We import toys for supermarket and discount chains, and our mid-price range has no robot for next autumn.
We want a battery walking toy robot for children of six and over: an armoured figure that walks, flashes, plays a tune and fires darts.

1. Volume is 100,000 a year. We aim for 5.50 US dollars ex works, without cells. The chains reopen the price every year and like a new colour with it, so a recolour must not need new tools.
2. It stands about 220 mm tall. It packs assembled, arms lowered, with three darts, in our existing window carton: 280 mm high, 210 wide, 120 deep.
3. It weighs no more than 450 g with cells.
4. It walks forward on a smooth floor at 40 mm/s or more without falling over.
5. It runs at 4.5 V on household cells, for at least two hours of play.
6. Parents change the cells with a screwdriver. No loose fastener may get lost, and a reversed cell must do no harm.
7. A child will hold the legs while it runs. The drive must survive.
8. The arms are posed by hand and stay put. Nothing may break when an arm is forced against its stop with 40 N at the hand, or a foot is pulled sideways with 30 N.
9. Lights flash in the head, chest and both arms.
10. Darts leave with less than 0.08 J, and the launcher must not fire pencils or sticks. EN 71-1 and EN 62115 apply.

We expect a general toy maker: moulding, pressing, wire and turned parts, die casting, printing, sewing and final assembly in house or nearby, with the usual suppliers of motors, electronics, rubber and fasteners.

---

## What the brief comes down to

Three load cases set the structure:

- **Arm on its stop.** The right hand ends 71 mm from the shoulder axis, so 40 N gives 2.8 N m.
- **Foot pulled sideways.** 30 N acts 80 mm below the hip: 2.4 N m.
- **Legs held.** The drive stalls unless something slips.

The price allows one motor. The yearly recolour asks for colour in the plastic, not in paint, so each colour is a piece of its own.

## How it walks

| Option | What it needs | Verdict |
|---|---|---|
| Stiff legs, driven wheels in the feet | a motor and gearbox in each foot, or shafts down the legs | loses: a second drive for the price, and the legs don't move |
| Feet that lift | the body must sway over one sole at every step | loses: a second motion, and a tall toy on one foot |
| Feet that slide in turn on one-way wheels | one crank, two legs half a turn apart | chosen: both feet stay on the floor |

Each sole has two 14 mm wheels, each with a pawl that lets it roll forward only. The foot that swings forward rolls, the other locks, and the body advances.

An eccentric of 3 mm throw rocks each leg through a lever 19.6 mm long: asin(3/19.6) = 8.8° each way. On a leg of 68 mm that is a step of 21 mm. A ratchet of 12 teeth can lose one pitch before it catches: 14π/12 = 3.7 mm.

Inside each leg a second rod, pivoted 13.5 mm behind the hip, completes a parallelogram and keeps the sole level. The weight stands between the two pivots and takes up their play. With a foot fully forward, its rear wheel is still 9 mm behind the torso's parting plane, just behind the rod's pivot at 8.5 mm. Skids under toe and heel, 0.5 mm off the floor, catch a tip.

## From 9,000 rpm to a shuffle

A stock 130 motor is the cheap choice. I take 0.7 mN m at 9,000 rpm as its working point.

- **Needed:** if a drag as large as the robot's whole weight, 3.5 N, held back its body, the crank would see at most 3.5 N × 68 mm × 3/16.6 = 43 mN m.
- **Worm and one spur stage**, about 40% efficient: 0.7 × 117 × 0.4 = 33 mN m. Too little.
- **Four toothed stages**, 8:24, 10:30, 10:36 and 10:36, make 117:1. At 90% each they give 0.7 × 117 × 0.66 = 54 mN m at 77 rpm. Chosen.

Speed is 2 × 21 mm × 77/60 = 54 mm/s, or about 42 mm/s if every step loses a full tooth and the eccentric's 0.2 mm play in its loop (0.2 × 68/19.6 = 0.7 mm at the foot).

For held legs, the third shaft carries a spring-loaded clutch with 45° dogs. It slips at about 70 mN m on the crank.

## Hips that survive a pull

The hip is a 4 mm rod through the gear case. The sideways pull bends it at the case's face: 2,400 N mm / 6.28 mm³ = 382 MPa. So it is hardened alloy steel. The lever is glass-filled nylon, clamped between the leg's halves, with a gusset against this same pull. The eccentric's flange keeps the leg on its rod.

## Arms that hold a pose and carry wires

A hollow peg, half on each shoulder shell, is trapped between the torso's halves. A soft O-ring of 2 mm cord sits in a gap of 1.6 mm behind the peg's flange. I expect 40 to 80 mN m of friction. An arm of about 22 g needs at most 0.22 N × 71 mm = 16 mN m.

The lamp leads run through the peg, so the arm may not turn for ever. Two lugs stop it after 90°.

## A launcher that knows its own dart

A free spring behind any stick would fire any stick. Here the dart pushes a captive plunger back, and a latch rises into a groove in the dart. A plain stick gives the latch no hold, but in an open barrel the spring would still push it out if a child pressed it in and let go. A sharp pencil's point would reach the plunger too. So a fixed steel pin of 2 mm stands in the barrel up to its mouth, and the dart, 5 mm thick, has a hollow tail that passes over it.

Round the pin, the 5.5 mm barrel leaves a gap of 2.75 − 1 = 1.75 mm. A pencil sharpened to 20° is that thick 1.75/(2 tan 10°) = 5 mm behind its point, and the plunger lies 7 mm behind the barrel's throat. A trial must show that no pencil or stick can force the pin aside and press the spring. Sticks under 1.75 mm and narrow tubes still reach the plunger. What keeps them out has to be worked out, and the model has nothing against them yet.

The spring pushes with about 3.4 N over 14 mm. Even at constant force that is 48 mJ, whatever the dart weighs.

## Cells, current and wiring

Motor 0.25 A, speaker 0.13 A and six lamps at 12 mA draw 0.45 A. AAA cells, at about 0.8 Ah, would last under two hours. Alkaline AA cells, at about 1.8 Ah, give four. Three lie in the back.

The plus pads lie between shoulders 0.8 mm proud, so the flat end of a reversed cell doesn't touch. A 0.5 A resettable fuse sits on the plus terminal, ahead of the switch. The door's waisted screw stays in the door and goes into a steel nut.

Leads of 0.9 mm run from one board to the neck and the shoulder pegs; those for the right side pass through a comb behind the motor. Battery, motor, speaker and lamps each have a kind of plug that fits no other kind of socket. The legs carry no wires.

## What each piece is made of

At 100,000 a year, moulds, press tools and heading dies pay for themselves.

| Pieces | Material | Process | What it asks of the shape |
|---|---|---|---|
| Shells, feet, levelling rods, trim, launcher body | ABS in four colours | injection moulding | 1.6 mm walls, draft, halves that open toward the core |
| Visor, chest window, lenses, wrist gun | polycarbonate | injection moulding | hidden flanges for cement and gate, except on the wrist gun |
| Gear case, wheels, eccentrics, latch, plunger, some gears | acetal | injection moulding | running bores with 0.15 mm play |
| Pinions, second gear, pawls | PA6 | injection moulding | run against acetal |
| Leg levers | PA6-GF30 | injection moulding | long bore with a straight land |
| Darts; dart tips and tyres | PP; TPE | moulding; tips overmoulded | a waist that the tip grips; a slim core, 23 mm long, for the dart's hollow tail |
| Pins, axles, gear shafts | C10C steel | cold heading | plain wire sizes |
| Hip rod, rod shaft, crankshaft | 42CrMo4, hardened | cold heading | collars as stops |
| Battery contacts | 301 spring steel, nickel plated | stamping | fold radius of four strip thicknesses |
| Springs | 304 stainless | coiling | a seat at each end |
| Circuit board | FR4 | etched and assembled | one screw and two rests |

Bought: motor with its capacitor, speaker, slide switch, fuse, LEDs, O-rings, one grooved pin, the door's screw and nut, and 34 tapping screws of one size.

## Putting it together

The walker is built first: shafts into one case half, then gears, motor and lid. The closed legs slide onto their rods, and the eccentrics lock them on. Head, arms and launcher are closed as units.

The torso's back half then lies open and takes contacts, fuse, switch, head, walker, board, speaker, arms and launcher. T-shaped feet hold shoulder block and launcher without screws of their own. The front half closes over everything with six screws from behind. The chest lamp's leads have a loop, so the front can lie alongside while it is plugged in. Those six screws also open it for repair.

## Check against the brief

| Need | Verdict |
|---|---|
| 1 Price, recolour | Not costed; the sum against 5.50 dollars has to be done before tools are ordered. One motor, one size of tapping screw, coloured plastic and trim held without screws serve it. A recolour is a change of pellets |
| 2 Height, carton | Met: 219 mm high, about 197 over the arms, at most 99 deep over the feet. The 63 mm darts have room to lie across the carton in the 61 mm above the head; the blister that holds them isn't in the model yet |
| 3 Mass | Met on an estimate of 360 g; to be weighed |
| 4 Walking | Speed to be tested: 54 mm/s by calculation on fresh cells, but only about 42 with both losses in full, and less as the cells run down, so the ratchets need finer teeth. Stability to be tested: over the forward foot alone, the weight may stand close to the rear wheel. The centre of gravity has to be worked out first |
| 5 Two hours | About four by calculation on alkaline cells; to be tested, and not shown for zinc-carbon. A warm fuse holds less than its 0.5 A, perhaps less than the 0.45 A drawn: its rating must be checked for heat |
| 6 Cells | Met: captive screw, no contact when reversed |
| 7 Held legs | Clutch slips; to be tested. The motor then draws 0.4 A, 0.6 A in all, so a long hold may trip the fuse until it cools |
| 8 Pose | To be tested; I expect at least 40 mN m of friction against 16 |
| 8 Arm, 40 N | To be tested, with little to spare. I expect the right elbow's seat to bed in from about 20 N, and the forearm's seam to spring open some 2 mm at 40 N. The elbow needs a larger seat, and the forearm a screw beside it |
| 8 Foot, 30 N | The hip rod holds: 382 MPa, even if the notch at its collar doubles it, stays below the 900 MPa at which hardened 42CrMo4 yields; lever, leg and case to be tested |
| 9 Lights | Met: six self-flashing lamps, one in the head, one in the chest and two in each arm |
| Tune | Not shown: the board has holes for a melody chip, but the chip has still to be chosen and drawn |
| 10 Darts | Energy met, under 48 mJ on the estimated spring force. Pencils and sticks over 1.75 mm to be tested: by calculation the pin keeps them off the plunger. Thinner sticks and narrow tubes missed: they don't latch, but the spring still throws one that is pressed in and let go, so barrel or plunger must change. Standards to be tested |

design.py (build123d, millimetres) builds the pieces and their assembly, and ends with product, the parts list, where each made piece names the folder of its shop programs. Part 1 of 4:

FILE: design.py
"""Robot Warrior 829: a battery toy that walks, flashes, plays a tune and fires darts. It faces -y; its left hand is at +x."""

import math
from bisect import bisect
from functools import cache
from itertools import accumulate

from build123d import *


FRONT, BACK = -1, 1  # halves that part on y
INNER, OUTER = -1, 1  # halves that part on x
RIGHT, LEFT = -1, 1
WALL = 1.6
RIB = 1.3
DRAFT = 1.5
CORE_DRAFT = 0.7  # ribs, bosses and bores
CEMENT = 0.06  # bond line of trim and lenses: a cement that doesn't craze polycarbonate
LENS_FLANGE = 1.2

# Tapping screws 2.3 x 8 and their bosses
SCREW_D, SCREW_L = 2.3, 8
PILOT_D, CLEAR_D, BOSS_D = 1.9, 2.5, 4.8
WELL_D, TUBE_D = 5.2, 7.6
REGISTER, WELL_FLOOR = 1, 1.6
LED_SEAT_D, LED_BOSS_D, LED_DEPTH = 3.1, 5.4, 4.4  # a 3 mm LED is cemented in

# Axes
SHOULDER_Z, ANKLE_Z, LEG_X = 155, 20, 25.5
HIP_Y, HIP_Z = HIP_AXIS = (-5, 88)
ROD_Y, ROD_Z = ROD_AXIS = (8.5, 85)  # the levelling rod's pivot: the weight stands between it and the hip, and takes up their play
CRANK_AXIS, CRANK_R = (-2.5, 107.4), 3
CRANK_AT = 152  # the left eccentric, in degrees from upper dead centre toward the back
ARM_RAISED = {RIGHT: 0, LEFT: 20}
ARM_RANGE = (-20, 70)

# Torso. Rows: z, from x, to x, depth in front, depth behind, fullness
TORSO = [(z, -x, x, front, back, (2.9, 4.5)) for z, x, front, back in [
    (73, 25, 9, 9), (78, 26, 13.5, 14), (87, 27.3, 17, 16.5), (97, 27.9, 19.3, 18), (105, 27.4, 20, 18), (113, 26.3, 21.2, 18),
    (119, 26.9, 22.2, 18), (126, 31.8, 23.2, 18.5), (135, 36.4, 24.2, 19), (146, 38.6, 24.2, 19.5), (157, 39, 22.6, 19),
    (166, 39, 20, 17.5), (173, 38.9, 16.2, 14.5), (179, 38.6, 11, 11)]]
CHEST_X, YOKE_Z, NECK_Z, CROTCH_Z, HIP_OPENING_Z = 37.4, 176.5, 171.5, 76, 81.2
TORSO_OUTLINE = [(9.8, CROTCH_Z, 1.5), (10.5, 86.8), (13, 87.5), (CHEST_X, 105), (CHEST_X, YOKE_Z, 2), (20, YOKE_Z), (14, NECK_Z)]
TORSO_ROOM = [(9.8, CROTCH_Z), (10.2, HIP_OPENING_Z - WALL), (CHEST_X, HIP_OPENING_Z - WALL), (CHEST_X, YOKE_Z), (20, YOKE_Z), (14, NECK_Z)]
THIGH_RELIEF = [(24, 94), (30, 94), (30, 98.2), (24, 98.2)]
BELT = [(6, 93.8), (8.7, 95.7), (14.7, 95.8), (24.5, 99), (33, 101.2), (33, 115), (23.5, 110.6), (16, 107.2), (6.3, 105.7), (0, 109.4)]
BELT_PAD = [(15.6, 107.6), (23.4, 111), (23, 114.2), (18.6, 112.8), (15.6, 110)]
BELT_RIB = [(20, 100.8), (32, 102.8), (32, 106.8), (21, 104.4)]
CROTCH_PLATE = [(8.6, 77.6), (9.3, 88.2), (12.4, 89), (14.6, 98.5)]
BUCKLE = [(0, 110), (6.9, 106.1), (6.6, 112.3), (8.4, 115.3), (8.3, 120.7), (4.1, 124.3)]
BUCKLE_STRIP = [(0, 110.3), (3.5, 108.3), (3.2, 115)]
BUCKLE_BOSS = [(2.6, 114.4), (5.4, 117), (5.4, 120.9), (3, 123.3)]
COLLAR = [(4.3, 165), (6.3, 167.5), (15.6, 167), (19.3, 170.1), (25, 171.5), (25, 181)]
YOKE = [(19.8, 170.2), (27, 168.8), (41, 168.7), (41, 180), (20.8, 180)]
YOKE_HOLLOW = [(20.6, 170.4), (41, 170.4), (41, 180), (20.6, 180)]
FLANK_PAD = [(19.8, 128.6), (23.4, 125), (26.4, 128.5), (28.4, 135.3), (21.6, 134.8)]
WINDOW = [(0, 130.4, 1.2), (13.6, 147.6, 1.2)]
WINDOW_FRAME, FRAME_HIGH, FRAME_REBATE = 2.9, 3, 1.3
RIB_OPENING = [(4.4, 124.7), (8.8, 121), (8.9, 115), (14.2, 115), (22.4, 124.1), (18, 128.6), (20.1, 135.1), (12.4, 140.6), (2.2, 127.4)]
RIB_STEP = [(3, 122), (9.2, 122.6), (18, 131), (23, 137), (12, 144)]
CHEST_PANEL = [(2.6, 151), (3.8, 152.4), (9, 152.4), (10.2, 151), (14.6, 151), (17.6, 147.6), (12.8, 141.3), (20.4, 136), (26.5, 136.6), (32, 143.5), (34.4, 152), (34.4, 163.5), (32.5, 168.2), (26.9, 168.2), (19.5, 169.6), (15.8, 166.4), (6.5, 167), (4.5, 164.5)]
PANEL_HIGH = 1.5
PECTORAL = [(15.6, 141.4), (25, 137.6), (31.4, 145.6), (32.6, 164.4), (25, 166.6), (18.4, 162.6), (18.6, 148.4)]
CHEST_SEAMS = [((15.6, 159.4), (17.4, 168.6)), ((15.2, 154.2), (13.4, 150.4))]
PECTORAL_CREASES = [((21.6, 146.6), (26.4, 141.4)), ((23.8, 148.4), (29.4, 146.6))]
DOT_Z, DOTS = 156.8, [(-15.3, 6.4), (0, 7.4), (15.3, 6.4)]  # x and diameter
SIDE_DOT = [(22.2, 152.2, 2.4), (29, 152.6, 3), (28.8, 159.4, 3), (22.4, 160.2, 2)]
DOT_RIM = 1.2
DOT_STRIP = [(30.4, 151), (30.4, 162)]
VENTS, VENT_H, VENT_L = [(26.6, 121.5), (29.2, 124.7), (31.4, 127.9), (33.2, 131.1)], 1.5, 11  # x of the inner end, and z; open only at the speaker
TORSO_SCREWS = [(s * x, z) for s in (RIGHT, LEFT) for x, z in [(27.4, 166), (32, 138), (21, 101)]]
TENON_HALF, TENON_DEEP, TENON_EAR, TENON_T = 3, 4, 2.5, 1.8  # T-shaped feet, trapped between the torso's halves
NECK_HALF, NECK_DEEP, NECK_WAY = 6, 5, 3.6
LEAD_IN = 0.5  # where the halves close over a foot or a friction ring
BLOCK_X, CRADLE_FOOT_X = 27, -28.5
BLOCK = [(20.3, YOKE_Z + 0.05), (34.2, YOKE_Z + 0.05), (34.2, 182.8), (30, 184.7), (20.3, 184.7)]
BLOCK_FRONT = -10.5

# Battery bay for three AA cells (IEC R6), door and contacts
CELL_D, CELL_L, CELL_PITCH, CELL_Y = 14.3, 50.3, 14.8, 21.9
BAY_HALF, BAY_Z, BAY_FLOOR, HUMP_Y = 22.4, (108, 160.4), 14.4, 30
BAY = [(BAY_HALF, BAY_Z[0]), (BAY_HALF, BAY_Z[1])]
HUMP = [(24.2, 104.8, 2), (24.2, 170.6, 2)]
DOOR_SCREW_Z, DOOR_SCREW_D, DOOR_SCREW_L, DOOR_THREAD_L, DOOR_WAIST, DOOR_HOLE = 165.4, 2.5, 9, 3.2, 1.8, 2.1  # its waist runs free in the door, and its thread can't fall through
NUT_FLATS, NUT_H, NUT_Y, NUT_WEB = 5, 2, 25.2, 1.2  # an ISO 4032 M2.5 nut, put in from inside
NUT_LIP, NUT_LIP_D, NUT_RIM = 0.6, 3.8, 0.9  # the boss's rim is heat-staked over the nut: the lip's thickness and bore, and the rim's height as moulded
TONGUE_X, TONGUE_W, TONGUE_L = 7, 3.2, 1.8  # the tongues pass between the cells, 0.9 clear of the nearest pad
STRIP_T, PAD_H, TAG_W, TAG_L = 0.2, 15.5, 3, 4
FOLD_R = 4 * STRIP_T  # inside a tag's fold: hard strip takes no tighter one
MINUS, PLUS = -1, 1
PAD_W, STOP_H = {MINUS: 10.6, PLUS: 5.8}, 8.2  # the pads lie between stops that rise this far from the floor
STOP_PROUD = {MINUS: 1.3, PLUS: 0.8}  # they limit a finger's travel, and keep a reversed cell's flat end off a plus pad

# Head
HEAD = [(z, -x, x, front, back, 2.3) for z, x, front, back in [
    (169, 6, 11, 6), (172, 10.6, 15, 10.5), (176, 15, 17.6, 14.5), (182, 17.6, 18.6, 17.3), (190, 18.9, 18.6, 19), (197, 19, 17.8, 19.3),
    (204, 18.5, 16.2, 18.1), (209.5, 16.6, 13.5, 15.6), (213.8, 12.8, 9.8, 11.7), (216.4, 7.9, 5.8, 7.2), (217.6, 2.9, 2.1, 2.6)]]
HEAD_OUTLINE = [(23.2, NECK_Z + 0.05), (23.2, 225)]
VISOR = [(4, 183.4, 2), (6.6, 180.4, 3), (14.6, 183.2, 8), (16.2, 198.2, 5), (8, 201.8, 16)]
VISOR_RIM = [(7.5, 178), (13, 179.6), (16.6, 184), (17.9, 191), (17.7, 198.6), (14.6, 202.4), (8, 204.2)]
CREST = [(4, 208.6), (7.8, 209.2), (8.3, 210.4), (7.2, 215), (7, 223)]
CREST_PLATE = [(5.6, 210.8, 1), (4.8, 216.6, 2)]
CHIN = [(8, 172.6), (4.8, 183)]
CHIN_RECESS = [(3.3, 176.8), (2.8, 180.2)]
EAR_Z, EAR_R = 195, (9.7, 7.6)
HEAD_SCREWS = [(-8.5, 207.5), (8.5, 207.5)]
VISOR_LED, VISOR_BACK = (0, 193), -8.2

# Shoulders, about their axis, as on the left side
SHOULDER = [(z, x0, x1, front, back, 2.8) for z, x0, x1, front, back in [
    (-24.3, 41, 48, 3, 3), (-22.8, 38, 51, 7, 7), (-18, 35.5, 54, 11.8, 12), (-8, 34.5, 58, 15.6, 15.5), (2, 34.5, 60, 16.4, 16.3),
    (10, 35, 60.2, 14.6, 15), (16, 36.5, 58, 10.8, 11.5), (19, 40, 55, 6.5, 7), (20.2, 44, 52, 2.5, 2.5)]]
SHOULDER_OUTLINE = [(CHEST_X + 0.03, -30), (70, -30), (70, 30), (CHEST_X + 0.03, 30)]
SHOULDER_LENS = [(46, -10.6, 1), (50.8, -5.6, 2), (54.6, 8.6, 3), (47.8, 12, 7), (41.2, 9, 3), (41.3, -6, 2)]
SHOULDER_CREST = [(42.8, 14.8), (54, 14.8), (53.6, 25), (43.2, 25)]
SHOULDER_PAD = [(39.6, -27), (50.6, -27), (48.2, -14), (42.8, -14)]
LENS_BARS_Z = (-5, 0.5, 6)
SHOULDER_LED, LENS_BACK, LENS_RIM = (47, 6), -8.4, 0.8
ARM_RIM = (2.4, 0.8)  # width and height of the arch round the upper arm
SHOULDER_SCREWS = [(44.5, -17.5), (48, 15.6)]
PEG_D, PEG_BORE, PEG_FLANGE_D, PEG_X = 14, 8.4, 18.6, (31.8, 34.2)
RING_CORD, RING_X = 2, 35  # a soft O-ring, squeezed by a fifth between the peg's flange and the torso's wall: about 80 mN m
LUG_R, LUG_ANGLE = (12.6, 11.4), 69  # each half of the flange has a stop lug, and both meet a wedge in the torso at either end

# Upper arms and forearms
ARM_ROOT_X, ARM_SPREAD, ARM_L = 52, 38, 29
ARM_D, ARM_END_D = 15.4, 12.6
ARM_NECK, ARM_NECK_R, ARM_NECK_AT, ARM_FLANGE_D = (10.4, 8.6), 1.6, (22.4, 26.2), 13.4  # the neck's flats key the forearm
ARM_TAPER_AT = 8
ARM_PLATE, ARM_PLATE_AT = (9.4, 9), (-6, -3)  # half sizes and faces of the flange that a slot in the shoulder holds
ARM_STEP = (6.8, 5.4)  # the flange's outer corners are stepped here, and each bears on a seat in its half of the shoulder
ARM_PROP_X = 8.6  # a rib beside the tube props the back half's saddle against the arch
ARM_COLLAR, ARM_RIBS = ((-7, 8.6), (3, 16.1)), [(-3, 9.4), (-0.6, 11.2), (1.8, 12.9)]  # across and along the arm: a band that follows the shoulder's arch, and the ribs up to it
ARM_FIN = [(7, 5.4), (8.8, 6.6), (8.9, 9), (7.9, 15.6), (6.4, 17)]
FOREARM_AIM = {RIGHT: (8.5, 33), LEFT: (17, 40.5)}  # degrees outward and downward
FOREARM = {RIGHT: [(-10.4, 2.4), (-8.4, 6.8), (-0.5, 12.6), (8, 15.8), (17, 17.4), (25, 17.8), (33, 17), (42, 15.5), (49, 13.6)],
           LEFT: [(-10.6, 2.4), (-8.4, 7.4), (-2.5, 13), (3, 15.9), (10.5, 17.7), (18, 17.3), (23.5, 15.8), (27, 14.2)]}  # along, radius
FOREARM_SCREWS = {RIGHT: [(11, -8), (34, -7)], LEFT: [(5, -8.4), (18.5, -8)]}
MUZZLE_D, MUZZLE_L, EYE_D = 23, 6, 7
MUZZLE_KEY = (1, 10.2, 11.6)  # half width and radii of the tab that keeps it from turning
FIST_W, FIST_H, FIST_L, FINGERS, THUMB = 23, 21.4, 13, (-5.6, -0.2, 5.2), (7.4, 4.4, 8.5)  # the thumb's width, height and length
GUN_W, GUN_H, GUN_L, GUN_BARRELS = 13.5, 17, 12, (-4, 4)
CUFF_PLATE = [(8, -1.5), (23.5, -0.5), (23.5, 10), (8, 12)]
FIST_ROLL = 6
SPIGOT_L, WRIST_D, GUN_LED = 3.5, 10, (6, 0)
FOREARM_SEAMS = {RIGHT: (21.2, 23), LEFT: (1.2, 3, 24.6)}
KNUCKLE_Y = -3.6
RIDGE, RIDGE_TOP, RIDGE_SLOPE = [(14, -2.2), (34, -3.8), (39, -2.8), (39, 2.8), (34, 3.8), (14, 2.2)], 18.7, 3
RIDGE_PLATE = [(11, 9.4), (22, 7), (28, 10), (28, 15.4), (22, 16.6), (11, 14.8)]
INSERT = [(15, -1.6), (30.5, -1.8), (34, -3.1), (37.6, -2), (37.6, 2), (34, 3.1), (30.5, 1.8), (15, 1.6)]

# Legs, upright, as on the left side. Rows: z, front, back, depth inward, depth outward, fullness
LEG = [(z, y0, y1, inner, outer, 2.8) for z, y0, y1, inner, outer in [
    (7, -19.5, 19.5, 20.6, 20.6), (20, -22, 21.5, 20.3, 20.3), (30, -21, 20.5, 19.2, 19.4), (42, -17, 18, 15.8, 16), (52, -14.4, 16, 14.2, 13.8),
    (58, -13.8, 15.2, 14.5, 12.4), (66, -14.2, 14.8, 14.7, 11.6), (76, -14.6, 14.8, 14.4, 11.3), (85, -14.2, 14.6, 14, 10.6), (91, -12.2, 12.8, 11.6, 9.2),
    (94.8, -8, 8.4, 6.2, 6.4), (96.5, -3.4, 3.6, 2.4, 3.4)]]
LEG_OUTLINE = [(-30, 34), (-18.6, 30.2, 8), (-11.8, 21), (-7.5, 10.6, 6), (7.5, 10.6, 6), (12.4, 21.2), (19.4, 30.2, 8), (30, 33.6), (30, 105), (-30, 105)]
KNEE_PLATE = [(-24, 78), (-15.6, 77.6), (-9.5, 73.2), (-6.2, 72.5), (-6.2, 58.6), (-24, 58.6)]
CUFF = [(-24, 57.8), (24, 57.8), (24, 55.6), (-10.5, 55.6), (-14.5, 53.6), (-24, 53)]
SHIN_PLATE = [(-9.2, 53.6, 1), (-10.6, 42), (-14.8, 28), (-11, 17), (11, 17), (14, 28), (10.5, 42), (8, 53.6, 1)]
SHIN_RIBS_Z, SHIN_GROOVES_Z, THIGH_NOTCHES_Z = (35, 39.5, 44), (36, 45), (78, 82.5, 87)
THIGH_PLATE = [(-5.5, 74, 1), (4.5, 74, 1), (4, 91, 2), (-4.5, 91, 2)]
KNEE_Z, KNEE_D, KNEE_OUT = 64.5, 11, {INNER: 18.4, OUTER: 14.6}
ANKLE_D, ANKLE_OUT = 18.4, 23.6
HIP_WINDOW = [(-9.9, 82.8, 2), (4.4, 82.8), (4.8, 79.5, 1), (12.2, 79.5, 2), (12.2, 90.6, 1.5), (5.2, 92.5), (5.2, 100), (-8.6, 100), (-8.6, 92.4), (-9.9, 88.6)]
LEVER_SCREWS, SHIN_SCREW = [(0, 78), (0, KNEE_Z)], (-12.2, 42.5)
RUN, PRESS = 0.15, 0.03  # play and interference of a moulded bore on a steel pin
BORE_LAND, BORE_DRAFT = 5.6, 0.6
PIN_D, ANKLE_PIN_L, ROD_PIN_L = 2.5, 43.4, 32
HIP_ROD, ROD_SHAFT = (4, 62), (3, 56)  # diameter and length; a leg finds the longer one first
LEVER_X, LEVER_T, LEVER_HUB, LEVER_BAR, LEVER_DROP = 12.4, 3, 8.6, 3.8, 0.6
SHANK, SHANK_T = [(-9.3, 87.4), (-0.7, 87.4), (4.2, 81, 2), (4.2, 60.3, 3.6), (-6.8, 60.3, 3.6), (-9.3, 76)], 3.2  # the lever inside the leg
GUSSET, GUSSET_Y = [(26, 84.8), (15.2, 84.8), (17.6, 77), (26, 64)], (-7.1, -4.5)  # it stiffens the shank against a sideways pull
LINK_W, LINK_T, LINK_HUB, LINK_EYE = 5.2, 3.8, 8, 5.6  # the levelling rod

# Feet, about the ankle. Rows: z, toe, heel, half width
FOOT = [(2.8, -43.2, 34.8, 22.5), (8, -42, 34, 21.9), (12, -40, 33, 21.1), (17, -35.5, 30.8, 19.8), (21, -30, 26.2, 17.9), (24, -24.5, 20.5, 15.4), (26.3, -19.5, 17, 13), (29, -14.5, 14.5, 11), (30.6, -10, 12, 8.5)]
INSTEP = (-26, -8, 0.18)  # the foot narrows between these two places by this share
SOLE_Z = (1, FOOT[0][0])
FOOT_BAND = [(0, -25.4, 30), (13.5, -27.2), (16, -29.6), (20.4, -28), (19.4, -19.5), (15, -19), (13.8, -22), (0, -19.2, 20)]
TOE_SLOTS, TOE_SLOT_L = [(-33.6, 1.8), (-38.6, 1.3)], 20  # y and width in plan
FOOT_SCREWS = [(-11, -10), (11, -10)]
WHEELS_Y, AXLE_Z, TYRE_D, TYRE_W, RIM_D = (-28, 19.5), 6.9, 14, 6, 10
SKID_Z, SPLINES, SPLINE_R = 0.4, 5, 0.6  # skids under toe and heel catch a tip; splines key the tyre
RATCHET_TEETH, RATCHET_R, RATCHET_X, NOTCH_AT, PAWL_AT = 12, (3.7, 4.6), (4, 7), 107, (6.5, 7.5)
CHEEK_X, AXLE_L = (7.4, 8.8), 17.6
PIVOT_PLAY = [(0.25, 0.05), (0, 0.2)]  # under and over an axle, which bears upward, and a pawl, which bears downward

# Gearbox
MODULE, BACKLASH = 0.5, 0.06
MOTOR_TEETH, CROWN_TEETH, PINION_TEETH, SECOND_TEETH, WHEEL_TEETH = 8, 24, 10, 30, 36
CROWN_AXIS, SECOND_AXIS, CLUTCH_AXIS = GEAR_AXES = [(-6.8, 130.3), (2.3, 125.9), (-6.5, 118.3)]
THROUGH_AXES = [SECOND_AXIS, CLUTCH_AXIS]  # their shafts reach into the lid
SHAFT_D, SHAFT_PRESS, GEAR_SHAFT_L, SHAFT_FLOOR = 2, 1.98, 21, 10.6  # the gears run on fixed shafts, which are pressed to the floor of their holes
CROWN_SHAFT_L = 14  # an ISO 8741 pin, whose grooved half is pressed into the case; it ends short of the motor's shaft
CASE_X, CASE_PARTING, BEARING_X, ROD_GRIP, ROD_COLLAR = 9.5, -6.4, 10.7, 3.5, 1.2
MOTOR_D, MOTOR_FLATS, MOTOR_L, MOTOR_CAP, MOTOR_BOSS, MOTOR_SHAFT_L, MOTOR_TABS, MOTOR_TAB_X, MOTOR_Z = 20.1, 15.1, 25, 5, 6.1, 9, 3, 6.6, 140.1  # a stock 130 motor
MOTOR_BACK_BOSS, MOTOR_PLAY, PINION_L = (10, 2), 0.4, 5  # a 130 motor's end cap; crush ribs take up the play in its pocket
PINION_END, SOLDER_AT = 7, 2.5  # from the can's face to the pinion's far end, and from the end cap to the joints on the tabs
CASE = [(-9.6, 81.6, 2), (12, 81.6, 2), (12, 115), (12.4, 118), (12.4, 153.5, 2), (1.5, 153.5), (1.5, MOTOR_Z), (-15.6, MOTOR_Z), (-17.9, 123, 6), (-17.9, 108, 6), (-14.3, 98), (-14.3, 92, 3)]
CASE_SCREWS, CASE_SCREW_SEAT = [(2, 93.5), (6.7, 148.5), (8.6, 114.6)], 8.9
CASE_PEGS, CASE_PEG_D = {FRONT: [(-11.5, 95)], BACK: [(8.5, 97), (8.5, 137.5)]}, 3.6
CASE_LUG, CASE_LUG_Y = (14.2, 124), (5, 7)  # x and z of the screws that hold the case in the torso, and the faces of its lugs
CLUTCH_FACE, DOG_H, CLUTCH_SPRING, CLUTCH_SLEEVE = 3, 0.7, (6, 0.6, 6), (4.6, 4)  # the spring's outside, wire and fitted length; the sleeve and its step
CRANKSHAFT_D, GEAR_SEAT_D, CRANK_COLLAR, CRANK_TIP = 3, 3.6, (4.6, 3.6, 4.4), (2.6, 2)  # the collar's diameter and faces; the flats that clock an eccentric
CRANK_X, ECCENTRIC_D, CRANK_FLANGE = (11, 16.6), 11.6, (14, 1)

# Electrics
BOARD_X, BOARD_Y, BOARD_Z, BOARD_T, BOARD_SCREW = (10.2, 27.6), 6.2, (128.6, 160.2), 1.2, (19.2, 147.4)  # it faces the open side of the back half
BOARD_NOTCH = (11.9, 133.1)  # on its way in, this corner passes the gear case's boss
CHIP_PINS = [(13.4 + x, 136.4) for x in (-1.27, 0, 1.27)]  # a TO-92 melody chip
SWITCH_X, SWITCH_Z = 19.9, 114.5
KEEPER = [(17.1, 112), (17.1, 103.9), (19.2, 101.8), (20.1, 102.6), (18.3, 104.4), (18.3, 112)]  # a wall that keeps an eccentric on, and the leads off it
SLIDE_SWITCH_L = 8.5  # body length along the travel
SLIDE_SWITCH_W = 3.7  # body width
SLIDE_SWITCH_H = 3.5  # body height, along the lever
SLIDE_SWITCH_TURN = 90  # 0: lever up from the board, 90: lever level with the board
SLIDE_SWITCH_MID = 1.85  # height of the body's middle above the board
SLIDE_SWITCH_LEVER = 4  # how far the lever stands out
SLIDE_SWITCH_LEVER_X = 2  # lever size along the travel
SLIDE_SWITCH_LEVER_Y = 1.5  # lever size across
SLIDE_SWITCH_TRAVEL = 2  # travel from one position to the next
SLIDE_SWITCH_WAYS = 2  # positions
SLIDE_SWITCH_PINS = [[-2.5, 0], [0, 0], [2.5, 0]]  # pins' places on the board, x and y
SLIDE_SWITCH_PEGS = []  # x of the frame's solder legs, if it has them
SLIDE_SWITCH_PIN = 0.6  # pin width
KNOB, KNOB_X, KNOB_FLANGE = (4.2, 3.6), (23, 30.8), (6.6, 5.6, 1.2)  # the flange traps the knob behind its slot
# Battery, motor, speaker and lamps each have a family of plugs that fits no other. Pitch, height and drill:
FAMILIES = {"EH": (2.5, 6, 1), "PH": (2, 6, 0.75), "ZH": (1.5, 4.5, 0.7), "PicoBlade": (1.25, 4.2, 0.5)}
SOCKETS = {"battery": ("EH", 22.9, 141.4), "motor": ("PH", 14.2, 141.8), "speaker": ("ZH", 13.2, 147.4),
           **{name: ("PicoBlade", 13.2 + 5.7 * (k % 3), 157.6 - 4.6 * (k // 3)) for k, name in enumerate(["head", "right", "left", "muzzle", "chest", "gun"])}}  # x and z
COMB_X, COMB_Y, LANES_Z = -11.6, 5.4, (154.6, 157, 159.4)  # a comb holds the leads that cross behind the motor
FUSE_AT, FUSE_D, FUSE_T, FUSE_PITCH, FUSE_LEGS = (-21.6, 11.3, 157.1), 5.5, 2.6, 5, 7.8
WIRE_D = 0.9  # 28 AWG
SPEAKER_AT = (-25.3, -1.8, 139)
SPEAKER_D = 28  # outside diameter
SPEAKER_H = 5  # depth over all
SPEAKER_RIM = 2  # width of the gasket on the rim
SPEAKER_RIM_H = 0.6  # gasket thickness
SPEAKER_TRAY = 2.6  # basket depth, rim to floor
SPEAKER_FLOOR = 22  # diameter of the basket's floor
SPEAKER_CUP = 13.5  # magnet cup diameter
SPEAKER_VENT = 2.2  # vents in the floor
CHEST_LED = (0, 141.5)

# Launcher, about its bore
LAUNCHER_AT = (-41.5, 0, 198.5)
DRUM_R, DRUM_Y, FACE_Y = 15.5, (-11, 16), -17.4
BULKHEAD_Y, BARREL_BORE, DRUM_SCREW_X = (-8.4, -7), 7.8, 9.7
PORTS, PORT_CIRCLE = 6, 7.6
CRADLE_ANGLE, CRADLE_T, CRADLE_BEAD_D = 56, 2.2, 3.4
STROKE, PLUNGER_D, PLUNGER_L, LAUNCH_SPRING = 15, 7.4, 7, (5.2, 0.4, 23)
LATCH_TRAVEL, LATCH_Z, LATCH_HALF, LATCH_SPRING = 1.8, (-5, 9), 4.2, (2.4, 0.25, 6)
LATCH_EDGE = -1.35  # below the bore's axis: it fills the groove's whole depth even where the dart rides high, and clears the pin
DART_D, DART_L, DART_HEAD_D, DART_HEAD_L = 5, 63, 8.4, 15
DART_GROOVE = (15.6, 19.3, 3.6)  # from, to, diameter; it latches 1 mm before the plunger's stop
LAUNCHER_PIN, DART_HOLLOW = (-14.4, 18.2), 23  # the pin's ends: it keeps sticks off the plunger; the dart's hollow tail passes over it
DARTS_AT, DART_PITCH = (62, 20), 11  # they lie on the floor: the blister that holds them in the carton is packaging
SIGHT_Y, SIGHT_H, DRUM_PANELS = -3, 2.2, (42, 88)  # the panels' middles, in degrees from the top


def tan(degrees):
    return math.tan(math.radians(degrees))


def polar(r, degrees):
    return r * math.cos(math.radians(degrees)), r * math.sin(math.radians(degrees))


def spot(axis, u, v, w):
    """The point that lies w along an axis and u, v across it."""
    return Vector(*{"x": (w, u, v), "y": (u, w, v), "z": (u, v, w)}[axis])


def flipped(points, side=-1):
    return [(side * u, *rest) for u, *rest in points]


def both(half):
    """A symmetric outline from its one half."""
    return [*half, *flipped([p for p in reversed(half) if p[0]])]


def oblong(u0, u1, v0, v1, r=0):
    return [(u0, v0, r), (u1, v0, r), (u1, v1, r), (u0, v1, r)]


def corners_of(points):
    """Each corner with the directions in and out of it, and whether the outline runs anticlockwise (1) or not (-1)."""
    corners = [Vector(*p[:2]) for p in points]
    pairs = list(zip(corners, corners[1:] + corners[:1]))
    ways = [(b - a).normalized() for a, b in pairs]
    return [(p, ways[k - 1], ways[k]) for k, p in enumerate(corners)], math.copysign(1, sum(a.cross(b).Z for a, b in pairs))


def offset_corners(points, grow):
    corners, turn = corners_of(points)
    return [p + Vector(a.Y + b.Y, -a.X - b.X) * (turn * grow / (1 + a.dot(b))) for p, a, b in corners]


def outline(axis, points, w, grow=0):
    """A closed wire through corners (u, v) or (u, v, radius), set outward by grow."""
    (corners, turn), runs = corners_of(points), []
    for given, moved, (_, a, b) in zip(points, offset_corners(points, grow), corners):
        run, bend = [moved], math.atan2(a.cross(b).Z, a.dot(b))
        if any(given[2:]):
            r = max(given[2] + grow * math.copysign(1, bend * turn), 0.2)
            reach = r * math.tan(abs(bend) / 2)
            run = [run[0] - a * reach, run[0] + (b - a).normalized() * (r / math.cos(bend / 2) - r), run[0] + b * reach]
        runs.append([spot(axis, q.X, q.Y, w) for q in run])
    edges = []
    for run, following in zip(runs, runs[1:] + runs[:1]):
        if len(run) > 1:
            edges.append(Edge.make_three_point_arc(*run))
        edges.append(Edge.make_line(run[-1], following[0]))
    return Wire(edges)


def prism(axis, points, a, b, draft=DRAFT, grow=0, at=None):
    """An outline drawn along an axis from a to b. It narrows toward b by its draft, and has its true size at a, or at "at"."""
    rate, at = math.copysign(1, b - a) * tan(draft), a if at is None else at
    loft = Solid.make_loft([outline(axis, points, w, grow - rate * (w - at)) for w in (a, b)], ruled=True)
    flat = lambda face: all(edge.geom_type != GeomType.CIRCLE for edge in face.edges())
    return Solid(Shell([Face(Wire.make_polygon([edge @ 0 for edge in face.outer_wire().order_edges()])) if flat(face) else face for face in loft.faces()]))


def post(axis, centre, d, a, b, draft=0):
    """A round post along an axis, d across at a, which narrows toward b by its draft."""
    plane = Plane(spot(axis, *centre, a), z_dir=spot(axis, 0, 0, b - a))
    if draft:
        return Solid.make_cone(d / 2, d / 2 - abs(b - a) * tan(draft), abs(b - a), plane)
    return Solid.make_cylinder(d / 2, abs(b - a), plane)


def turned(axis, profile, centre=(0, 0)):
    """A profile of (radius, place along the axis), revolved."""
    face = Face(Wire.make_polygon([spot(axis, centre[0], centre[1] + r, w) for r, w in profile]))
    return Solid.revolve(face, 360, Axis(spot(axis, *centre, 0), spot(axis, 0, 0, 1)))


def beyond(axis, level, side):
    """All that lies on one side of a level."""
    return prism(axis, oblong(-300, 300, -300, 300), level, level + side * 200, 0)


def even(rows, count):
    """Rows at even steps, on curves that pass through the given ones and never overshoot them; each comes with its slopes."""
    steps = [math.hypot(b[0] - a[0], max(abs(q - p) for p, q in zip(a[1:], b[1:]))) for a, b in zip(rows, rows[1:])]
    rates = [[(q - p) / h for p, q in zip(a, b)] for a, b, h in zip(rows, rows[1:], steps)]
    slopes = [rates[0], *([2 * p * q / (p + q) if p * q > 0 else 0 for p, q in zip(a, b)] for a, b in zip(rates, rates[1:])), rates[-1]]
    marks, out = [0, *accumulate(steps)], []
    for i in range(count):
        s = i * marks[-1] / (count - 1)
        k = min(bisect(marks, s), len(steps)) - 1
        t, h = (s - marks[k]) / steps[k], steps[k]
        out.append([(1 + 2 * t) * (1 - t) ** 2 * a + t * (1 - t) ** 2 * h * p + t * t * (3 - 2 * t) * b + t * t * (t - 1) * h * q
                    for a, b, p, q in zip(rows[k], rows[k + 1], slopes[k], slopes[k + 1])])
    near = [(out[max(k - 1, 0)], out[min(k + 1, count - 1)]) for k in range(count)]
    return [(row, [(q - p) / (b[0] - a[0]) for p, q in zip(a[1:], b[1:])]) for row, (a, b) in zip(out, near)]


def grown(rows, grow, count):
    """Even rows of (z, and sizes outward from the middle), moved outward square to their surface."""
    out = []
    for (z, *sizes), slopes in even(rows, count):
        mean = sum(slopes) / len(slopes)
        rise = -grow * mean / math.hypot(1, mean)
        out.append((z + rise, [size + s * rise + grow * math.hypot(1, s) for size, s in zip(sizes, slopes)], max(map(abs, slopes))))
    return out


def arch(half, high, fullness, lean, count):
    """Points at even steps over half a superellipse, whose flanks lean in."""
    turns = [k * math.pi / 200 for k in range(201)]
    rises = [abs(math.sin(t)) ** (2 / fullness) if 0 < k < 200 else 0 for k, t in enumerate(turns)]
    fine = [complex((half - lean * r) * math.copysign(abs(math.cos(t)) ** (2 / fullness), math.cos(t)), high * r) for t, r in zip(turns, rises)]
    run = [0, *accumulate(abs(b - a) for a, b in zip(fine, fine[1:]))]
    marks = [(bisect(run, s := run[-1] * k / count) - 1, s) for k in range(1, count)]
    return [fine[0], *(fine[i] + (fine[i + 1] - fine[i]) * (s - run[i]) / (run[i + 1] - run[i]) for i, s in marks), fine[-1]], run[-1] / count


def sculpted(axis, rows, side, grow, count, past=1.2):
    """One half of a smooth upright body, grown or shrunk all round. It reaches a little past its parting."""
    fullness = rows[0][5][side > 0] if isinstance(rows[0][5], tuple) else rows[0][5]
    wires = []
    for z, (u0, u1, *depths), steep in grown([(z, -u0, u1, a, b) for z, u0, u1, a, b, _ in rows], grow, count):
        half, high = (u0 + u1) / 2, depths[side > 0] + past
        lean = min(tan(1.2) * min(math.hypot(1, steep), 4) * high, half / 2)
        points, step = arch(half, high, fullness, lean, 10)
        points = [spot(axis, (u1 - u0) / 2 + p.real, z, side * (p.imag - past)) for p in points]
        ways = [spot(axis, -lean, 0, way * side * high).normalized() * step for way in (1, -1)]
        wires.append(Wire([Edge.make_spline(points, ways, parameters=list(range(11)), scale=False), Edge.make_line(points[-1], points[0])]))
    return Solid.make_loft(wires)


@cache
def torso_form(side, grow=0):
    return sculpted("y", TORSO, side, grow, 20)


@cache
def head_form(side, grow=0):
    return sculpted("y", HEAD, side, grow, 13)


@cache
def shoulder_form(side, grow=0):
    return sculpted("y", SHOULDER, side, grow, 13)


@cache
def leg_form(side, grow=0):
    return sculpted("x", LEG, side, grow, 17)


def patch(axis, points, side, depth, grow=0, draft=DRAFT):
    """The stamp of a panel or opening, along the pull of a half shell; true to size where the surface lies at this depth."""
    return prism(axis, points, -0.6 * side, side * (depth + 9), draft, grow, side * depth)


def depth_at(rows, side, u, z):
    """How far a sculpted body's surface lies from its parting."""
    k = min(max(bisect([row[0] for row in rows], z), 1), len(rows) - 1)
    t = min(max((z - rows[k - 1][0]) / (rows[k][0] - rows[k - 1][0]), 0), 1)
    u0, u1, *depths = (a + (b - a) * t for a, b in zip(rows[k - 1][1:5], rows[k][1:5]))
    fullness = rows[k][5][side > 0] if isinstance(rows[k][5], tuple) else rows[k][5]
    return depths[side > 0] * max(1 - abs((2 * u - u0 - u1) / (u1 - u0)) ** fullness, 0) ** (1 / fullness)


def bevelled(axis, rows, points, side, high, slope=0.55):
    """The stamp of an armour plate whose edges are bevelled where they leave the surface."""
    points = [p[:2] for p in points]
    depths = [max(depth_at(rows, side, *p), 2.5) for p in points]
    below, above, far = 1, high + 1, max(depths) + high + 5
    rings = [([-0.6] * len(points), slope * below + 0.35), ([d - below for d in depths], slope * below), ([d + above for d in depths], -slope * above), ([far] * len(points), -slope * above - 0.3)]
    return Solid.make_loft([Wire.make_polygon([spot(axis, p.X, p.Y, side * w) for p, w in zip(offset_corners(points, grow), levels)]) for levels, grow in rings], ruled=True)


def groove(form, axis, points, side, depth, deep=0.45):
    return patch(axis, points, side, depth, draft=-CORE_DRAFT) - form(side, -deep)


def boss(axis, at, side, far, level=0):
    """A screw boss on the half at this side; its tip enters the other half's tube."""
    tip = level - side * REGISTER
    return post(axis, at, BOSS_D, tip, side * far, -CORE_DRAFT) - post(axis, at, PILOT_D, tip, side * far, CORE_DRAFT)


def tube(axis, at, side, far, level=0):
    return post(axis, at, TUBE_D, level, side * far, -CORE_DRAFT)


def well(axis, at, side, far, level=0):
    """What a screw's tube lacks: the seat for the boss, the screw's hole and the well for its head."""
    seat, floor = level + side * REGISTER, level + side * (REGISTER + WELL_FLOOR)
    mouth = WELL_D / 2 + abs(side * far - floor) * tan(CORE_DRAFT)
    return turned(axis, [(0, level - side), (BOSS_D / 2 + 0.2, level - side), (BOSS_D / 2 + 0.08, seat), (CLEAR_D / 2, seat), (CLEAR_D / 2, floor),
                         (WELL_D / 2, floor), (mouth, side * far), (0, side * far)], at)


def tenon(x, top, half=TENON_HALF):
    """The outline of a T-shaped foot under a wall whose top lies at this height."""
    under = top - WALL - 0.25
    return [(x + u, v) for u, v in both([(half + TENON_EAR, under - TENON_T), (half + TENON_EAR, under), (half, under), (half, top + 1)])]


def lamp_seat(at, start, end):
    """A lens's boss and the hole in it, for an LED that shines toward -y."""
    return post("y", at, LED_BOSS_D, start, end, -CORE_DRAFT), post("y", at, LED_SEAT_D, start, start - LED_DEPTH)


def bearing_bore(at, d, x0, x1, mouth, waist=None):
    """A running bore for a steel pin, with a funnel of this depth at x0. A long one has a straight land about its waist, and draft beyond."""
    r, way = (d + RUN) / 2, math.copysign(1, x1 - x0)
    places = [x0 + way * mouth, *(x for x in ([] if waist is None else [waist - BORE_LAND / 2, waist + BORE_LAND / 2]) if x0 + mouth < x < x1), x1]
    wall = [(r + (0 if waist is None else max(abs(x - waist) - BORE_LAND / 2, 0)) * tan(BORE_DRAFT), x) for x in places]
    return turned("x", [(0, x0), (wall[0][0] + 0.7 * mouth, x0), *wall, (0, x1)], at)


def coring(form, axis, points, side, high, inset=1.8):
    """The hollow behind a plate that stands this high: the core follows it, so that the wall stays even."""
    return form(side, high - WALL) & patch(axis, [p[:2] for p in points], side, 14, -inset, CORE_DRAFT)


def stroke(a, b, wide=0.7):
    """The outline of a straight seam."""
    across = (Vector(b) - Vector(a)).normalized().cross(Vector(0, 0, 1)) * wide / 2
    return [(p.X, p.Y) for p in (Vector(a) + across, Vector(b) + across, Vector(b) - across, Vector(a) - across)]


def one_side(shape, side):
    """A shape drawn for the left side, or its mirror image for the right."""
    return shape if side == LEFT else shape.mirror(Plane.YZ)


# ---------------------------------------------------------------- torso

def chest_patch(points, grow=0, draft=DRAFT):
    return patch("y", points, FRONT, 22, grow, draft)


def dot_stamps(grow, draft):
    return [post("y", (x, DOT_Z), d + 2 * grow, -15, -30, draft) for x, d in DOTS]


def torso_limit(side, points=TORSO_OUTLINE, grow=0):
    return prism("y", both(points), 0 if points is TORSO_OUTLINE else -2 * side, 34 * side, grow=grow, at=0)


def torso_inside(side, depth):
    """The torso, less a wall of this depth; it is open toward the thighs."""
    return torso_form(side, -depth) & torso_limit(side, TORSO_ROOM, -depth)


def torso_plates(side):
    """The armour: outline, height and the slope of the edges. Belt, crotch plate and yokes run round both halves."""
    single, pairs = [(BELT, 1.4, 0.55), (CROTCH_PLATE, 0.8, 0.55)], [(BELT_RIB, 2.3, 0.25), (YOKE, 2.3, 0.5)]
    if side == FRONT:
        single += [(COLLAR, 1.9, 0.5), (BUCKLE, 1.7, 0.5), (BUCKLE_STRIP, 2.6, 0.4), (BUCKLE_BOSS, 2.8, 0.5)]
        pairs += [(FLANK_PAD, 0.8, 0.55), (BELT_PAD, 0.8, 0.55)]
    return [(both(points), *sizes) for points, *sizes in single] + [(flipped(points, s), *sizes) for points, *sizes in pairs for s in (RIGHT, LEFT)]


def torso_armour(side):
    return [torso_form(side, high) & bevelled("y", TORSO, points, side, high, slope) for points, high, slope in torso_plates(side)]


def torso_hollows(side, ribs):
    """The core follows all armour that is high and wide enough."""
    plates = [(both(BELT), 1.4), *((flipped(YOKE_HOLLOW, s), 2.3) for s in (RIGHT, LEFT))]
    if side == FRONT:
        plates += [(both(COLLAR), 1.9), (both(BUCKLE), 1.7), (both(BUCKLE_BOSS), 2.8)]
    room = torso_limit(side, TORSO_ROOM, -WALL)
    return [(coring(torso_form, "y", points, side, high) & room).cut(*ribs) for points, high in plates]


def sector(r, *angles):
    """Points round the shoulder's axis, at angles from straight down toward the back."""
    return [(polar(r, a)[1], -polar(r, a)[0]) for a in angles]


def shoulder_stops(side):
    """A wedge on each side, which fills the gap that the two lugs leave."""
    (_, z0), (_, z1) = tips = sector(LUG_R[0], LUG_ANGLE - ARM_RANGE[0] + 0.3, 180 - ARM_RANGE[1] - 0.3)
    wedge = prism("x", [(side * y, side * z) for y, z in [(0, 0), tips[0], (25, z0 - 0.2), (25, z1 + 0.2), tips[1]]], 30, CHEST_X, 0)
    rib = (wedge & prism("y", oblong(PEG_X[0] - 0.1, 40, -9, 9), side * 8, side * 26, -CORE_DRAFT)) - post("x", (0, 0), PEG_FLANGE_D + 0.6, 28, 40)
    return [Pos(0, 0, SHOULDER_Z) * one_side(rib, s) for s in (RIGHT, LEFT)]


def switch_seat(side):
    """A socket for one end of the switch."""
    deep, half, far = SLIDE_SWITCH_H / 2 + 0.05, SLIDE_SWITCH_W / 2 + 0.05, side * 27
    body = oblong(SWITCH_X - deep, SWITCH_X + deep, SWITCH_Z - half, SWITCH_Z + half)
    seat = prism("y", body, side * 3.2, far, -CORE_DRAFT, 1.1).cut(prism("y", body, side * (SLIDE_SWITCH_L / 2 + 0.08), 0, -2), prism("y", body, 0, far, CORE_DRAFT, -0.5))
    return seat - chest_patch(both(RIB_OPENING), 1.15, CORE_DRAFT) if side == FRONT else seat


def torso_ribs(side):
    """Seats for gear case, switch and speaker, keepers for the eccentrics and stops for the arms."""
    far, ribs = side * 27, [*shoulder_stops(side), switch_seat(side)]
    for s in (RIGHT, LEFT):
        for y, z in CASE_PEGS[side]:
            fork = prism("y", flipped(oblong(CASE_X + 0.25, CASE_X + 0.25 + RIB, z - 4.4, z + 4.4), s), y - side * 1.5, far, -CORE_DRAFT)
            r = CASE_PEG_D / 2 + 0.03
            mouth = [(y + side * r, z - r, 1.6), (y + side * r, z + r, 1.6), (y - side * 0.4, z + r), (y - side * 2, z + r + 1), (y - side * 2, z - r - 1), (y - side * 0.4, z - r)]
            ribs.append(fork - prism("x", mouth, s * 8, s * 13, 0))
        keeper = prism("y", flipped(KEEPER, s), 0, far, -CORE_DRAFT)
        ribs += [keeper, prism("y", flipped(oblong(8.2, 11, HIP_OPENING_Z - 1, 89), s), 12.3 if side == BACK else -13.4, far, -CORE_DRAFT) & torso_limit(side, grow=-0.15)]
    x, y, z = SPEAKER_AT
    rim = turned("x", [(0, x - 3), (12.3, x - 3), (12.3, x - 0.08), (SPEAKER_D / 2 + 0.12, x - 0.03), (SPEAKER_D / 2 + 0.12, x + 1.13), (12.3, x + 1.2), (12.3, x + 4), (0, x + 4)], (y, z))
    return ribs + [prism("y", oblong(x - 1.2, x + 2.3, z - 7, z + 7), y + side * 10.5, far, -CORE_DRAFT) - rim]


def floor_fittings():
    """What stands on the inner face of the bay's floor: bosses for walker and board, the board's rests and the comb for the leads."""
    floor = BAY_FLOOR - WALL + 0.5
    seats = [(BOARD_SCREW, BOARD_Y), *((at, CASE_LUG_Y[1]) for at in both([CASE_LUG]))]
    bosses = [post("y", at, BOSS_D, top, floor + 0.3, -CORE_DRAFT) for at, top in seats]
    board = prism("y", oblong(*BOARD_X, *BOARD_Z), BOARD_Y, 0, -6, 0.1)
    rests = [prism("y", oblong(20.6, 23.2, z - 1.2, z + 1.2), BOARD_Y - 1.8, floor, -CORE_DRAFT) - board for z in BOARD_Z]
    pitch = LANES_Z[1] - LANES_Z[0]
    comb = [prism("y", oblong(COMB_X - 0.8, COMB_X + 0.8, z - 0.6, z + 0.6), COMB_Y, floor, -CORE_DRAFT) for z in (LANES_Z[0] + pitch * (k - 0.5) for k in range(4))]
    return [*bosses, *rests, *comb], [post("y", at, PILOT_D, top, floor + 0.2, CORE_DRAFT) for at, top in seats]


def vent_lines(side):
    return [flipped(oblong(x, 40, z - VENT_H / 2, z + VENT_H / 2), side) for x, z in VENTS]


def torso_notches(side, grow=0):
    """Openings along the parting: shoulders, neck, the two tenons, the switch knob, the thighs and the sound slots."""
    knob = (KNOB[0] + SLIDE_SWITCH_TRAVEL) / 2 + 0.4
    feet = [(0, NECK_Z, NECK_HALF, NECK_DEEP), *((x, YOKE_Z, TENON_HALF, TENON_DEEP) for x in (BLOCK_X, CRADLE_FOOT_X))]
    slots = [(oblong(23, 30, SWITCH_Z - KNOB[1] / 2 - 0.2, SWITCH_Z + KNOB[1] / 2 + 0.2), knob), *((oblong(x - half, x + half, top - 3, top + 2), deep) for x, top, half, deep in feet)]
    slots += [(flipped(THIGH_RELIEF, s), 8) for s in (RIGHT, LEFT)]
    if side == BACK:
        slots += [(flipped(oblong(25.5, 40, z - VENT_H / 2, z + VENT_H / 2)), VENT_L) for _, z in VENTS]
    funnels = [prism("y", points, 0, side * 1.4, 20, LEAD_IN) for x, top, half, _ in feet
               for points in (oblong(x - half, x + half, top - 3, top + 2), oblong(x - half - TENON_EAR, x + half + TENON_EAR, top - WALL - 2, top - WALL))]
    return [*(prism("y", points, -side, side * (deep + 0.05), 1, 0.1, 0) for points, deep in slots), *funnels,
            *(post("x", (0, SHOULDER_Z), PEG_D + 0.2 + 2 * grow, s * 34, s * 42) for s in (RIGHT, LEFT))]


def ring_ramps(side):
    """The side walls lead in over the friction rings."""
    wall, r = CHEST_X - WALL, PEG_D / 2 + RING_CORD
    return [prism("y", flipped(oblong(wall - 3, wall, SHOULDER_Z - r, SHOULDER_Z + r), s), 0, side * 3, 12, LEAD_IN) for s in (RIGHT, LEFT)]


def make_torso_front():
    ribs = [*(boss("y", at, FRONT, 27) for at in TORSO_SCREWS), *torso_ribs(FRONT)]
    with BuildPart() as shell:
        add(torso_form(FRONT))
        add(torso_armour(FRONT))
        add(torso_form(FRONT, FRAME_HIGH) & chest_patch(both(WINDOW), WINDOW_FRAME, 1))
        add([torso_form(FRONT, 2.8) & chest_patch(flipped(SIDE_DOT, s), DOT_RIM, CORE_DRAFT) for s in (RIGHT, LEFT)])
        add(torso_limit(FRONT), mode=Mode.INTERSECT)
        add(torso_inside(FRONT, WALL), mode=Mode.SUBTRACT)
        add([*torso_hollows(FRONT, ribs), window_rebate()], mode=Mode.SUBTRACT)
        openings = [both(WINDOW), both(RIB_OPENING), SIDE_DOT, flipped(SIDE_DOT)]
        add([*(chest_patch(p, draft=-CORE_DRAFT) for p in openings), *dot_stamps(-0.05, -CORE_DRAFT), *torso_notches(FRONT), *ring_ramps(FRONT)], mode=Mode.SUBTRACT)
        inside = torso_inside(FRONT, WALL / 2)
        add([rib & inside for rib in ribs])
    return shell.part

def window_rebate(grow=0):
    """It hollows the window's frame from behind, and takes the window's flange."""
    return torso_form(FRONT, FRAME_HIGH - WALL + grow) & chest_patch(both(WINDOW), FRAME_REBATE + grow, CORE_DRAFT)


def hump_pocket(grow=0):
    return prism("y", oblong(-BAY_HALF, BAY_HALF, BAY_Z[1] + 1, HUMP[1][1] - WALL), 7, HUMP_Y - WALL + grow, CORE_DRAFT, grow, HUMP_Y)


def tongue_outline(side, grow, low, high):
    return flipped(oblong(TONGUE_X - TONGUE_W / 2 - grow, TONGUE_X + TONGUE_W / 2 + grow, BAY_Z[0] + low, BAY_Z[0] + high), side)


def tongue_slits():
    return [prism("y", tongue_outline(s, 0.2, -TONGUE_L - 0.1, -0.1), 11, HUMP_Y - WALL, CORE_DRAFT, at=HUMP_Y - WALL) for s in (RIGHT, LEFT)]


def screw_pocket(grow=0):
    """Room for the door's screw, once it is undone, to slide with the door."""
    r = DOOR_SCREW_D / 2 + 0.3
    return prism("y", oblong(-r, r, DOOR_SCREW_Z - r, DOOR_SCREW_Z + TONGUE_L + 0.2 + r, r - 0.1), NUT_Y + NUT_WEB - grow, HUMP_Y + 1, -CORE_DRAFT, grow)


def hexagon(flats):
    return [polar(flats / math.sqrt(3), 60 * k) for k in range(6)]


BAY_ENDS = [Pos(0, BAY_FLOOR, BAY_Z[0] + 0.02), Pos(0, BAY_FLOOR, BAY_Z[1] - 0.02) * Rot(0, 180, 0)]  # y rises from the floor, z points into the bay
POLES = [(MINUS, PLUS, MINUS), (PLUS, MINUS, PLUS)]  # at each end, along its x


def cell_stops():
    stop = lambda k, pole, s: oblong(k * CELL_PITCH + s * (PAD_W[pole] / 2 + 0.2), k * CELL_PITCH + s * (CELL_PITCH / 2 + 0.4), -0.6, STRIP_T + STOP_PROUD[pole])
    return [end * prism("y", stop(k, pole, s), -0.5, STOP_H, CORE_DRAFT, at=STOP_H / 2) for end, poles in zip(BAY_ENDS, POLES) for k, pole in enumerate(poles, -1) for s in (-1, 1)]


def tag_slits():
    """The contacts' tags pass through the bay's floor here. Each is folded over its slit's rounded edge."""
    gap, back = STRIP_T + 0.1, -WALL - 0.8
    slit = [(0.01, 0), (0.01, gap), (-WALL, gap, FOLD_R), (-WALL, 2 * FOLD_R), (back, 2 * FOLD_R), (back, 0)]
    return [end * prism("x", slit, k * CELL_PITCH - TAG_W / 2 - 0.05, k * CELL_PITCH + TAG_W / 2 + 0.05, 0) for end in BAY_ENDS for k in (-1, 0, 1)]


def make_torso_back(staked=True):
    nut_back, rim = NUT_Y - NUT_H, NUT_LIP if staked else NUT_RIM
    ribs, (fittings, pilots), nut = [*(tube("y", at, BACK, 25) for at in TORSO_SCREWS), *torso_ribs(BACK)], floor_fittings(), Pos(0, 0, DOOR_SCREW_Z)
    with BuildPart() as shell:
        add(torso_form(BACK))
        add(torso_armour(BACK))
        add([groove(torso_form, "y", line, BACK, 6) for line in vent_lines(LEFT)], mode=Mode.SUBTRACT)
        add(torso_limit(BACK), mode=Mode.INTERSECT)
        add(prism("y", both(HUMP), 8, HUMP_Y, CORE_DRAFT, at=HUMP_Y))
        add(torso_inside(BACK, WALL), mode=Mode.SUBTRACT)
        add([*torso_hollows(BACK, ribs), hump_pocket()], mode=Mode.SUBTRACT)
        add([*torso_notches(BACK), *ring_ramps(BACK)], mode=Mode.SUBTRACT)
        inside = torso_inside(BACK, WALL / 2)
        add([rib & inside for rib in ribs])
        add(prism("y", both(BAY), BAY_FLOOR - WALL, HUMP_Y - 1, -CORE_DRAFT, 1.35))
        add([*fittings, nut * post("y", (0, 0), NUT_FLATS + 3.4, nut_back - rim, HUMP_Y - 1, -CORE_DRAFT)])
        add(prism("y", both(BAY), BAY_FLOOR, HUMP_Y + 1, -CORE_DRAFT), mode=Mode.SUBTRACT)
        cradles = [prism("y", oblong(-BAY_HALF - 0.5, BAY_HALF + 0.5, z - RIB / 2, z + RIB / 2), BAY_FLOOR - 0.5, CELL_Y - 3, CORE_DRAFT) for z in (BAY_Z[0] + 12, BAY_Z[1] - 12)]
        add([*cell_stops(), *(rib.cut(*(post("z", (k * CELL_PITCH, CELL_Y), CELL_D + 0.4, *BAY_Z) for k in (-1, 0, 1))) for rib in cradles)])
        pocket = hexagon(NUT_FLATS - 0.04)
        mouth = post("y", (0, 0), NUT_LIP_D, nut_back, nut_back - rim) if staked else prism("y", pocket, nut_back, nut_back - rim, -25)
        nut_seat = [prism("y", pocket, NUT_Y, nut_back, 0), mouth, post("y", (0, 0), DOOR_SCREW_D + 0.3, NUT_Y, NUT_Y + NUT_WEB)]
        add([*(well("y", at, BACK, 25) for at in TORSO_SCREWS), *tongue_slits(), *tag_slits(), *pilots, screw_pocket(), *(nut * room for room in nut_seat)], mode=Mode.SUBTRACT)
    return shell.part


def make_chest_panel():
    with BuildPart() as panel:
        add(torso_form(FRONT, PANEL_HIGH))
        for s in (RIGHT, LEFT):
            add([groove(torso_form, "y", flipped(stroke(*seam), s), FRONT, 22, 0.35 - PANEL_HIGH) for seam in CHEST_SEAMS], mode=Mode.SUBTRACT)
            add(torso_form(FRONT, 2.6) & bevelled("y", TORSO, flipped(PECTORAL, s), FRONT, 2.6, 0.7))
            add([groove(torso_form, "y", flipped(stroke(*crease, 1), s), FRONT, 22, -2.1) for crease in PECTORAL_CREASES], mode=Mode.SUBTRACT)
        add(chest_patch(both(CHEST_PANEL), draft=CORE_DRAFT), mode=Mode.INTERSECT)
        add(torso_form(FRONT, CEMENT), mode=Mode.SUBTRACT)
        add([*dot_stamps(-0.05, -CORE_DRAFT), *(prism("y", flipped(SIDE_DOT, s), -16, -28, -8, DOT_RIM + 0.2) for s in (RIGHT, LEFT))], mode=Mode.SUBTRACT)
    return panel.part


def make_dot_strip():
    with BuildPart() as strip:
        add(torso_form(FRONT, -WALL - CEMENT) & chest_patch(both(DOT_STRIP), draft=CORE_DRAFT))
        add([torso_form(FRONT, 0.3) & stamp for stamp in dot_stamps(-0.08, CORE_DRAFT)])
        add([torso_form(FRONT, 1.4) & chest_patch(flipped(SIDE_DOT, s), -0.2, CORE_DRAFT) for s in (RIGHT, LEFT)])
        add(torso_form(FRONT, -WALL - LENS_FLANGE), mode=Mode.SUBTRACT)
        add([coring(torso_form, "y", flipped(SIDE_DOT, s), FRONT, 1.4, 1.9) for s in (RIGHT, LEFT)], mode=Mode.SUBTRACT)
    return strip.part


def make_rib_panel():
    with BuildPart() as panel:
        add(torso_form(FRONT, -WALL - CEMENT) & chest_patch(both(RIB_OPENING), 1, CORE_DRAFT))
        add(torso_form(FRONT, -0.5) & chest_patch(both(RIB_OPENING), -0.12, CORE_DRAFT))
        add(torso_form(FRONT, 0.7) & bevelled("y", TORSO, both(RIB_STEP), FRONT, 0.7, 0.9) & chest_patch(both(RIB_OPENING), -0.2, CORE_DRAFT))
        add(torso_form(FRONT, -WALL - LENS_FLANGE), mode=Mode.SUBTRACT)
    return panel.part


CHEST_LED_Y, VISOR_LED_Y, SHOULDER_LED_Y = -21.4, -11.8, -10.6  # where each LED's flange bears


def window_hollow(depth=0):
    return torso_form(FRONT, 1.1 + depth) & chest_patch(both(WINDOW), depth - 1.4, CORE_DRAFT)


WINDOW_BACK = FRAME_HIGH - WALL - LENS_FLANGE  # how far its hidden face lies outside the chest's surface


def make_chest_window():
    seat, hole = lamp_seat(CHEST_LED, CHEST_LED_Y, -26.2)
    with BuildPart() as window:
        add(torso_form(FRONT, FRAME_HIGH - WALL - CEMENT) & chest_patch(both(WINDOW), FRAME_REBATE - 0.15, CORE_DRAFT))
        add(chest_patch(oblong(-20, 20, WINDOW[1][1] + FRAME_REBATE - 0.55, DOT_Z), draft=-CORE_DRAFT), mode=Mode.SUBTRACT)  # room for the gate on the flange's upper edge
        add(torso_form(FRONT, 2.7) & chest_patch(both(WINDOW), -0.1, CORE_DRAFT))
        add(torso_form(FRONT, WINDOW_BACK), mode=Mode.SUBTRACT)
        add(window_hollow(), mode=Mode.SUBTRACT)
        add(seat)
        add(hole, mode=Mode.SUBTRACT)
    return window.part


def block_hollow(grow=0):
    return prism("y", BLOCK, TENON_DEEP + 1, BLOCK_FRONT + WALL - grow, CORE_DRAFT, grow - WALL, TENON_DEEP)


def make_shoulder_block():
    with BuildPart() as block:
        add(prism("y", BLOCK, TENON_DEEP, BLOCK_FRONT, CORE_DRAFT))
        add(prism("y", tenon(BLOCK_X, YOKE_Z), TENON_DEEP, -TENON_DEEP, CORE_DRAFT))
        add(block_hollow(), mode=Mode.SUBTRACT)
        add(prism("y", [(21.4, 179.6), (33.1, 178.8), (33.1, 182.1), (29.8, 183.6), (21.4, 183.6)], BLOCK_FRONT + 0.5, BLOCK_FRONT - 1, -5), mode=Mode.SUBTRACT)
        for at in ((BLOCK_X - 3.2, 181.6), (BLOCK_X + 3.6, 181)):
            add(turned("y", [(0, BLOCK_FRONT + 0.4), (0.7, BLOCK_FRONT + 0.4), (0.8, BLOCK_FRONT - 0.2), (1.4, BLOCK_FRONT - 0.2), (1.6, BLOCK_FRONT + 1), (0, BLOCK_FRONT + 1)], at))
        add(prism("y", oblong(BLOCK_X - 0.5, BLOCK_X + 0.7, 179.9, 183), BLOCK_FRONT + 1, BLOCK_FRONT - 0.1, 5))
    return block.part


def tongue_notches():
    return [prism("y", tongue_outline(s, 0.5, -4, 0.3), HUMP_Y - WALL - 0.6, HUMP_Y + 3, 0) for s in (RIGHT, LEFT)]
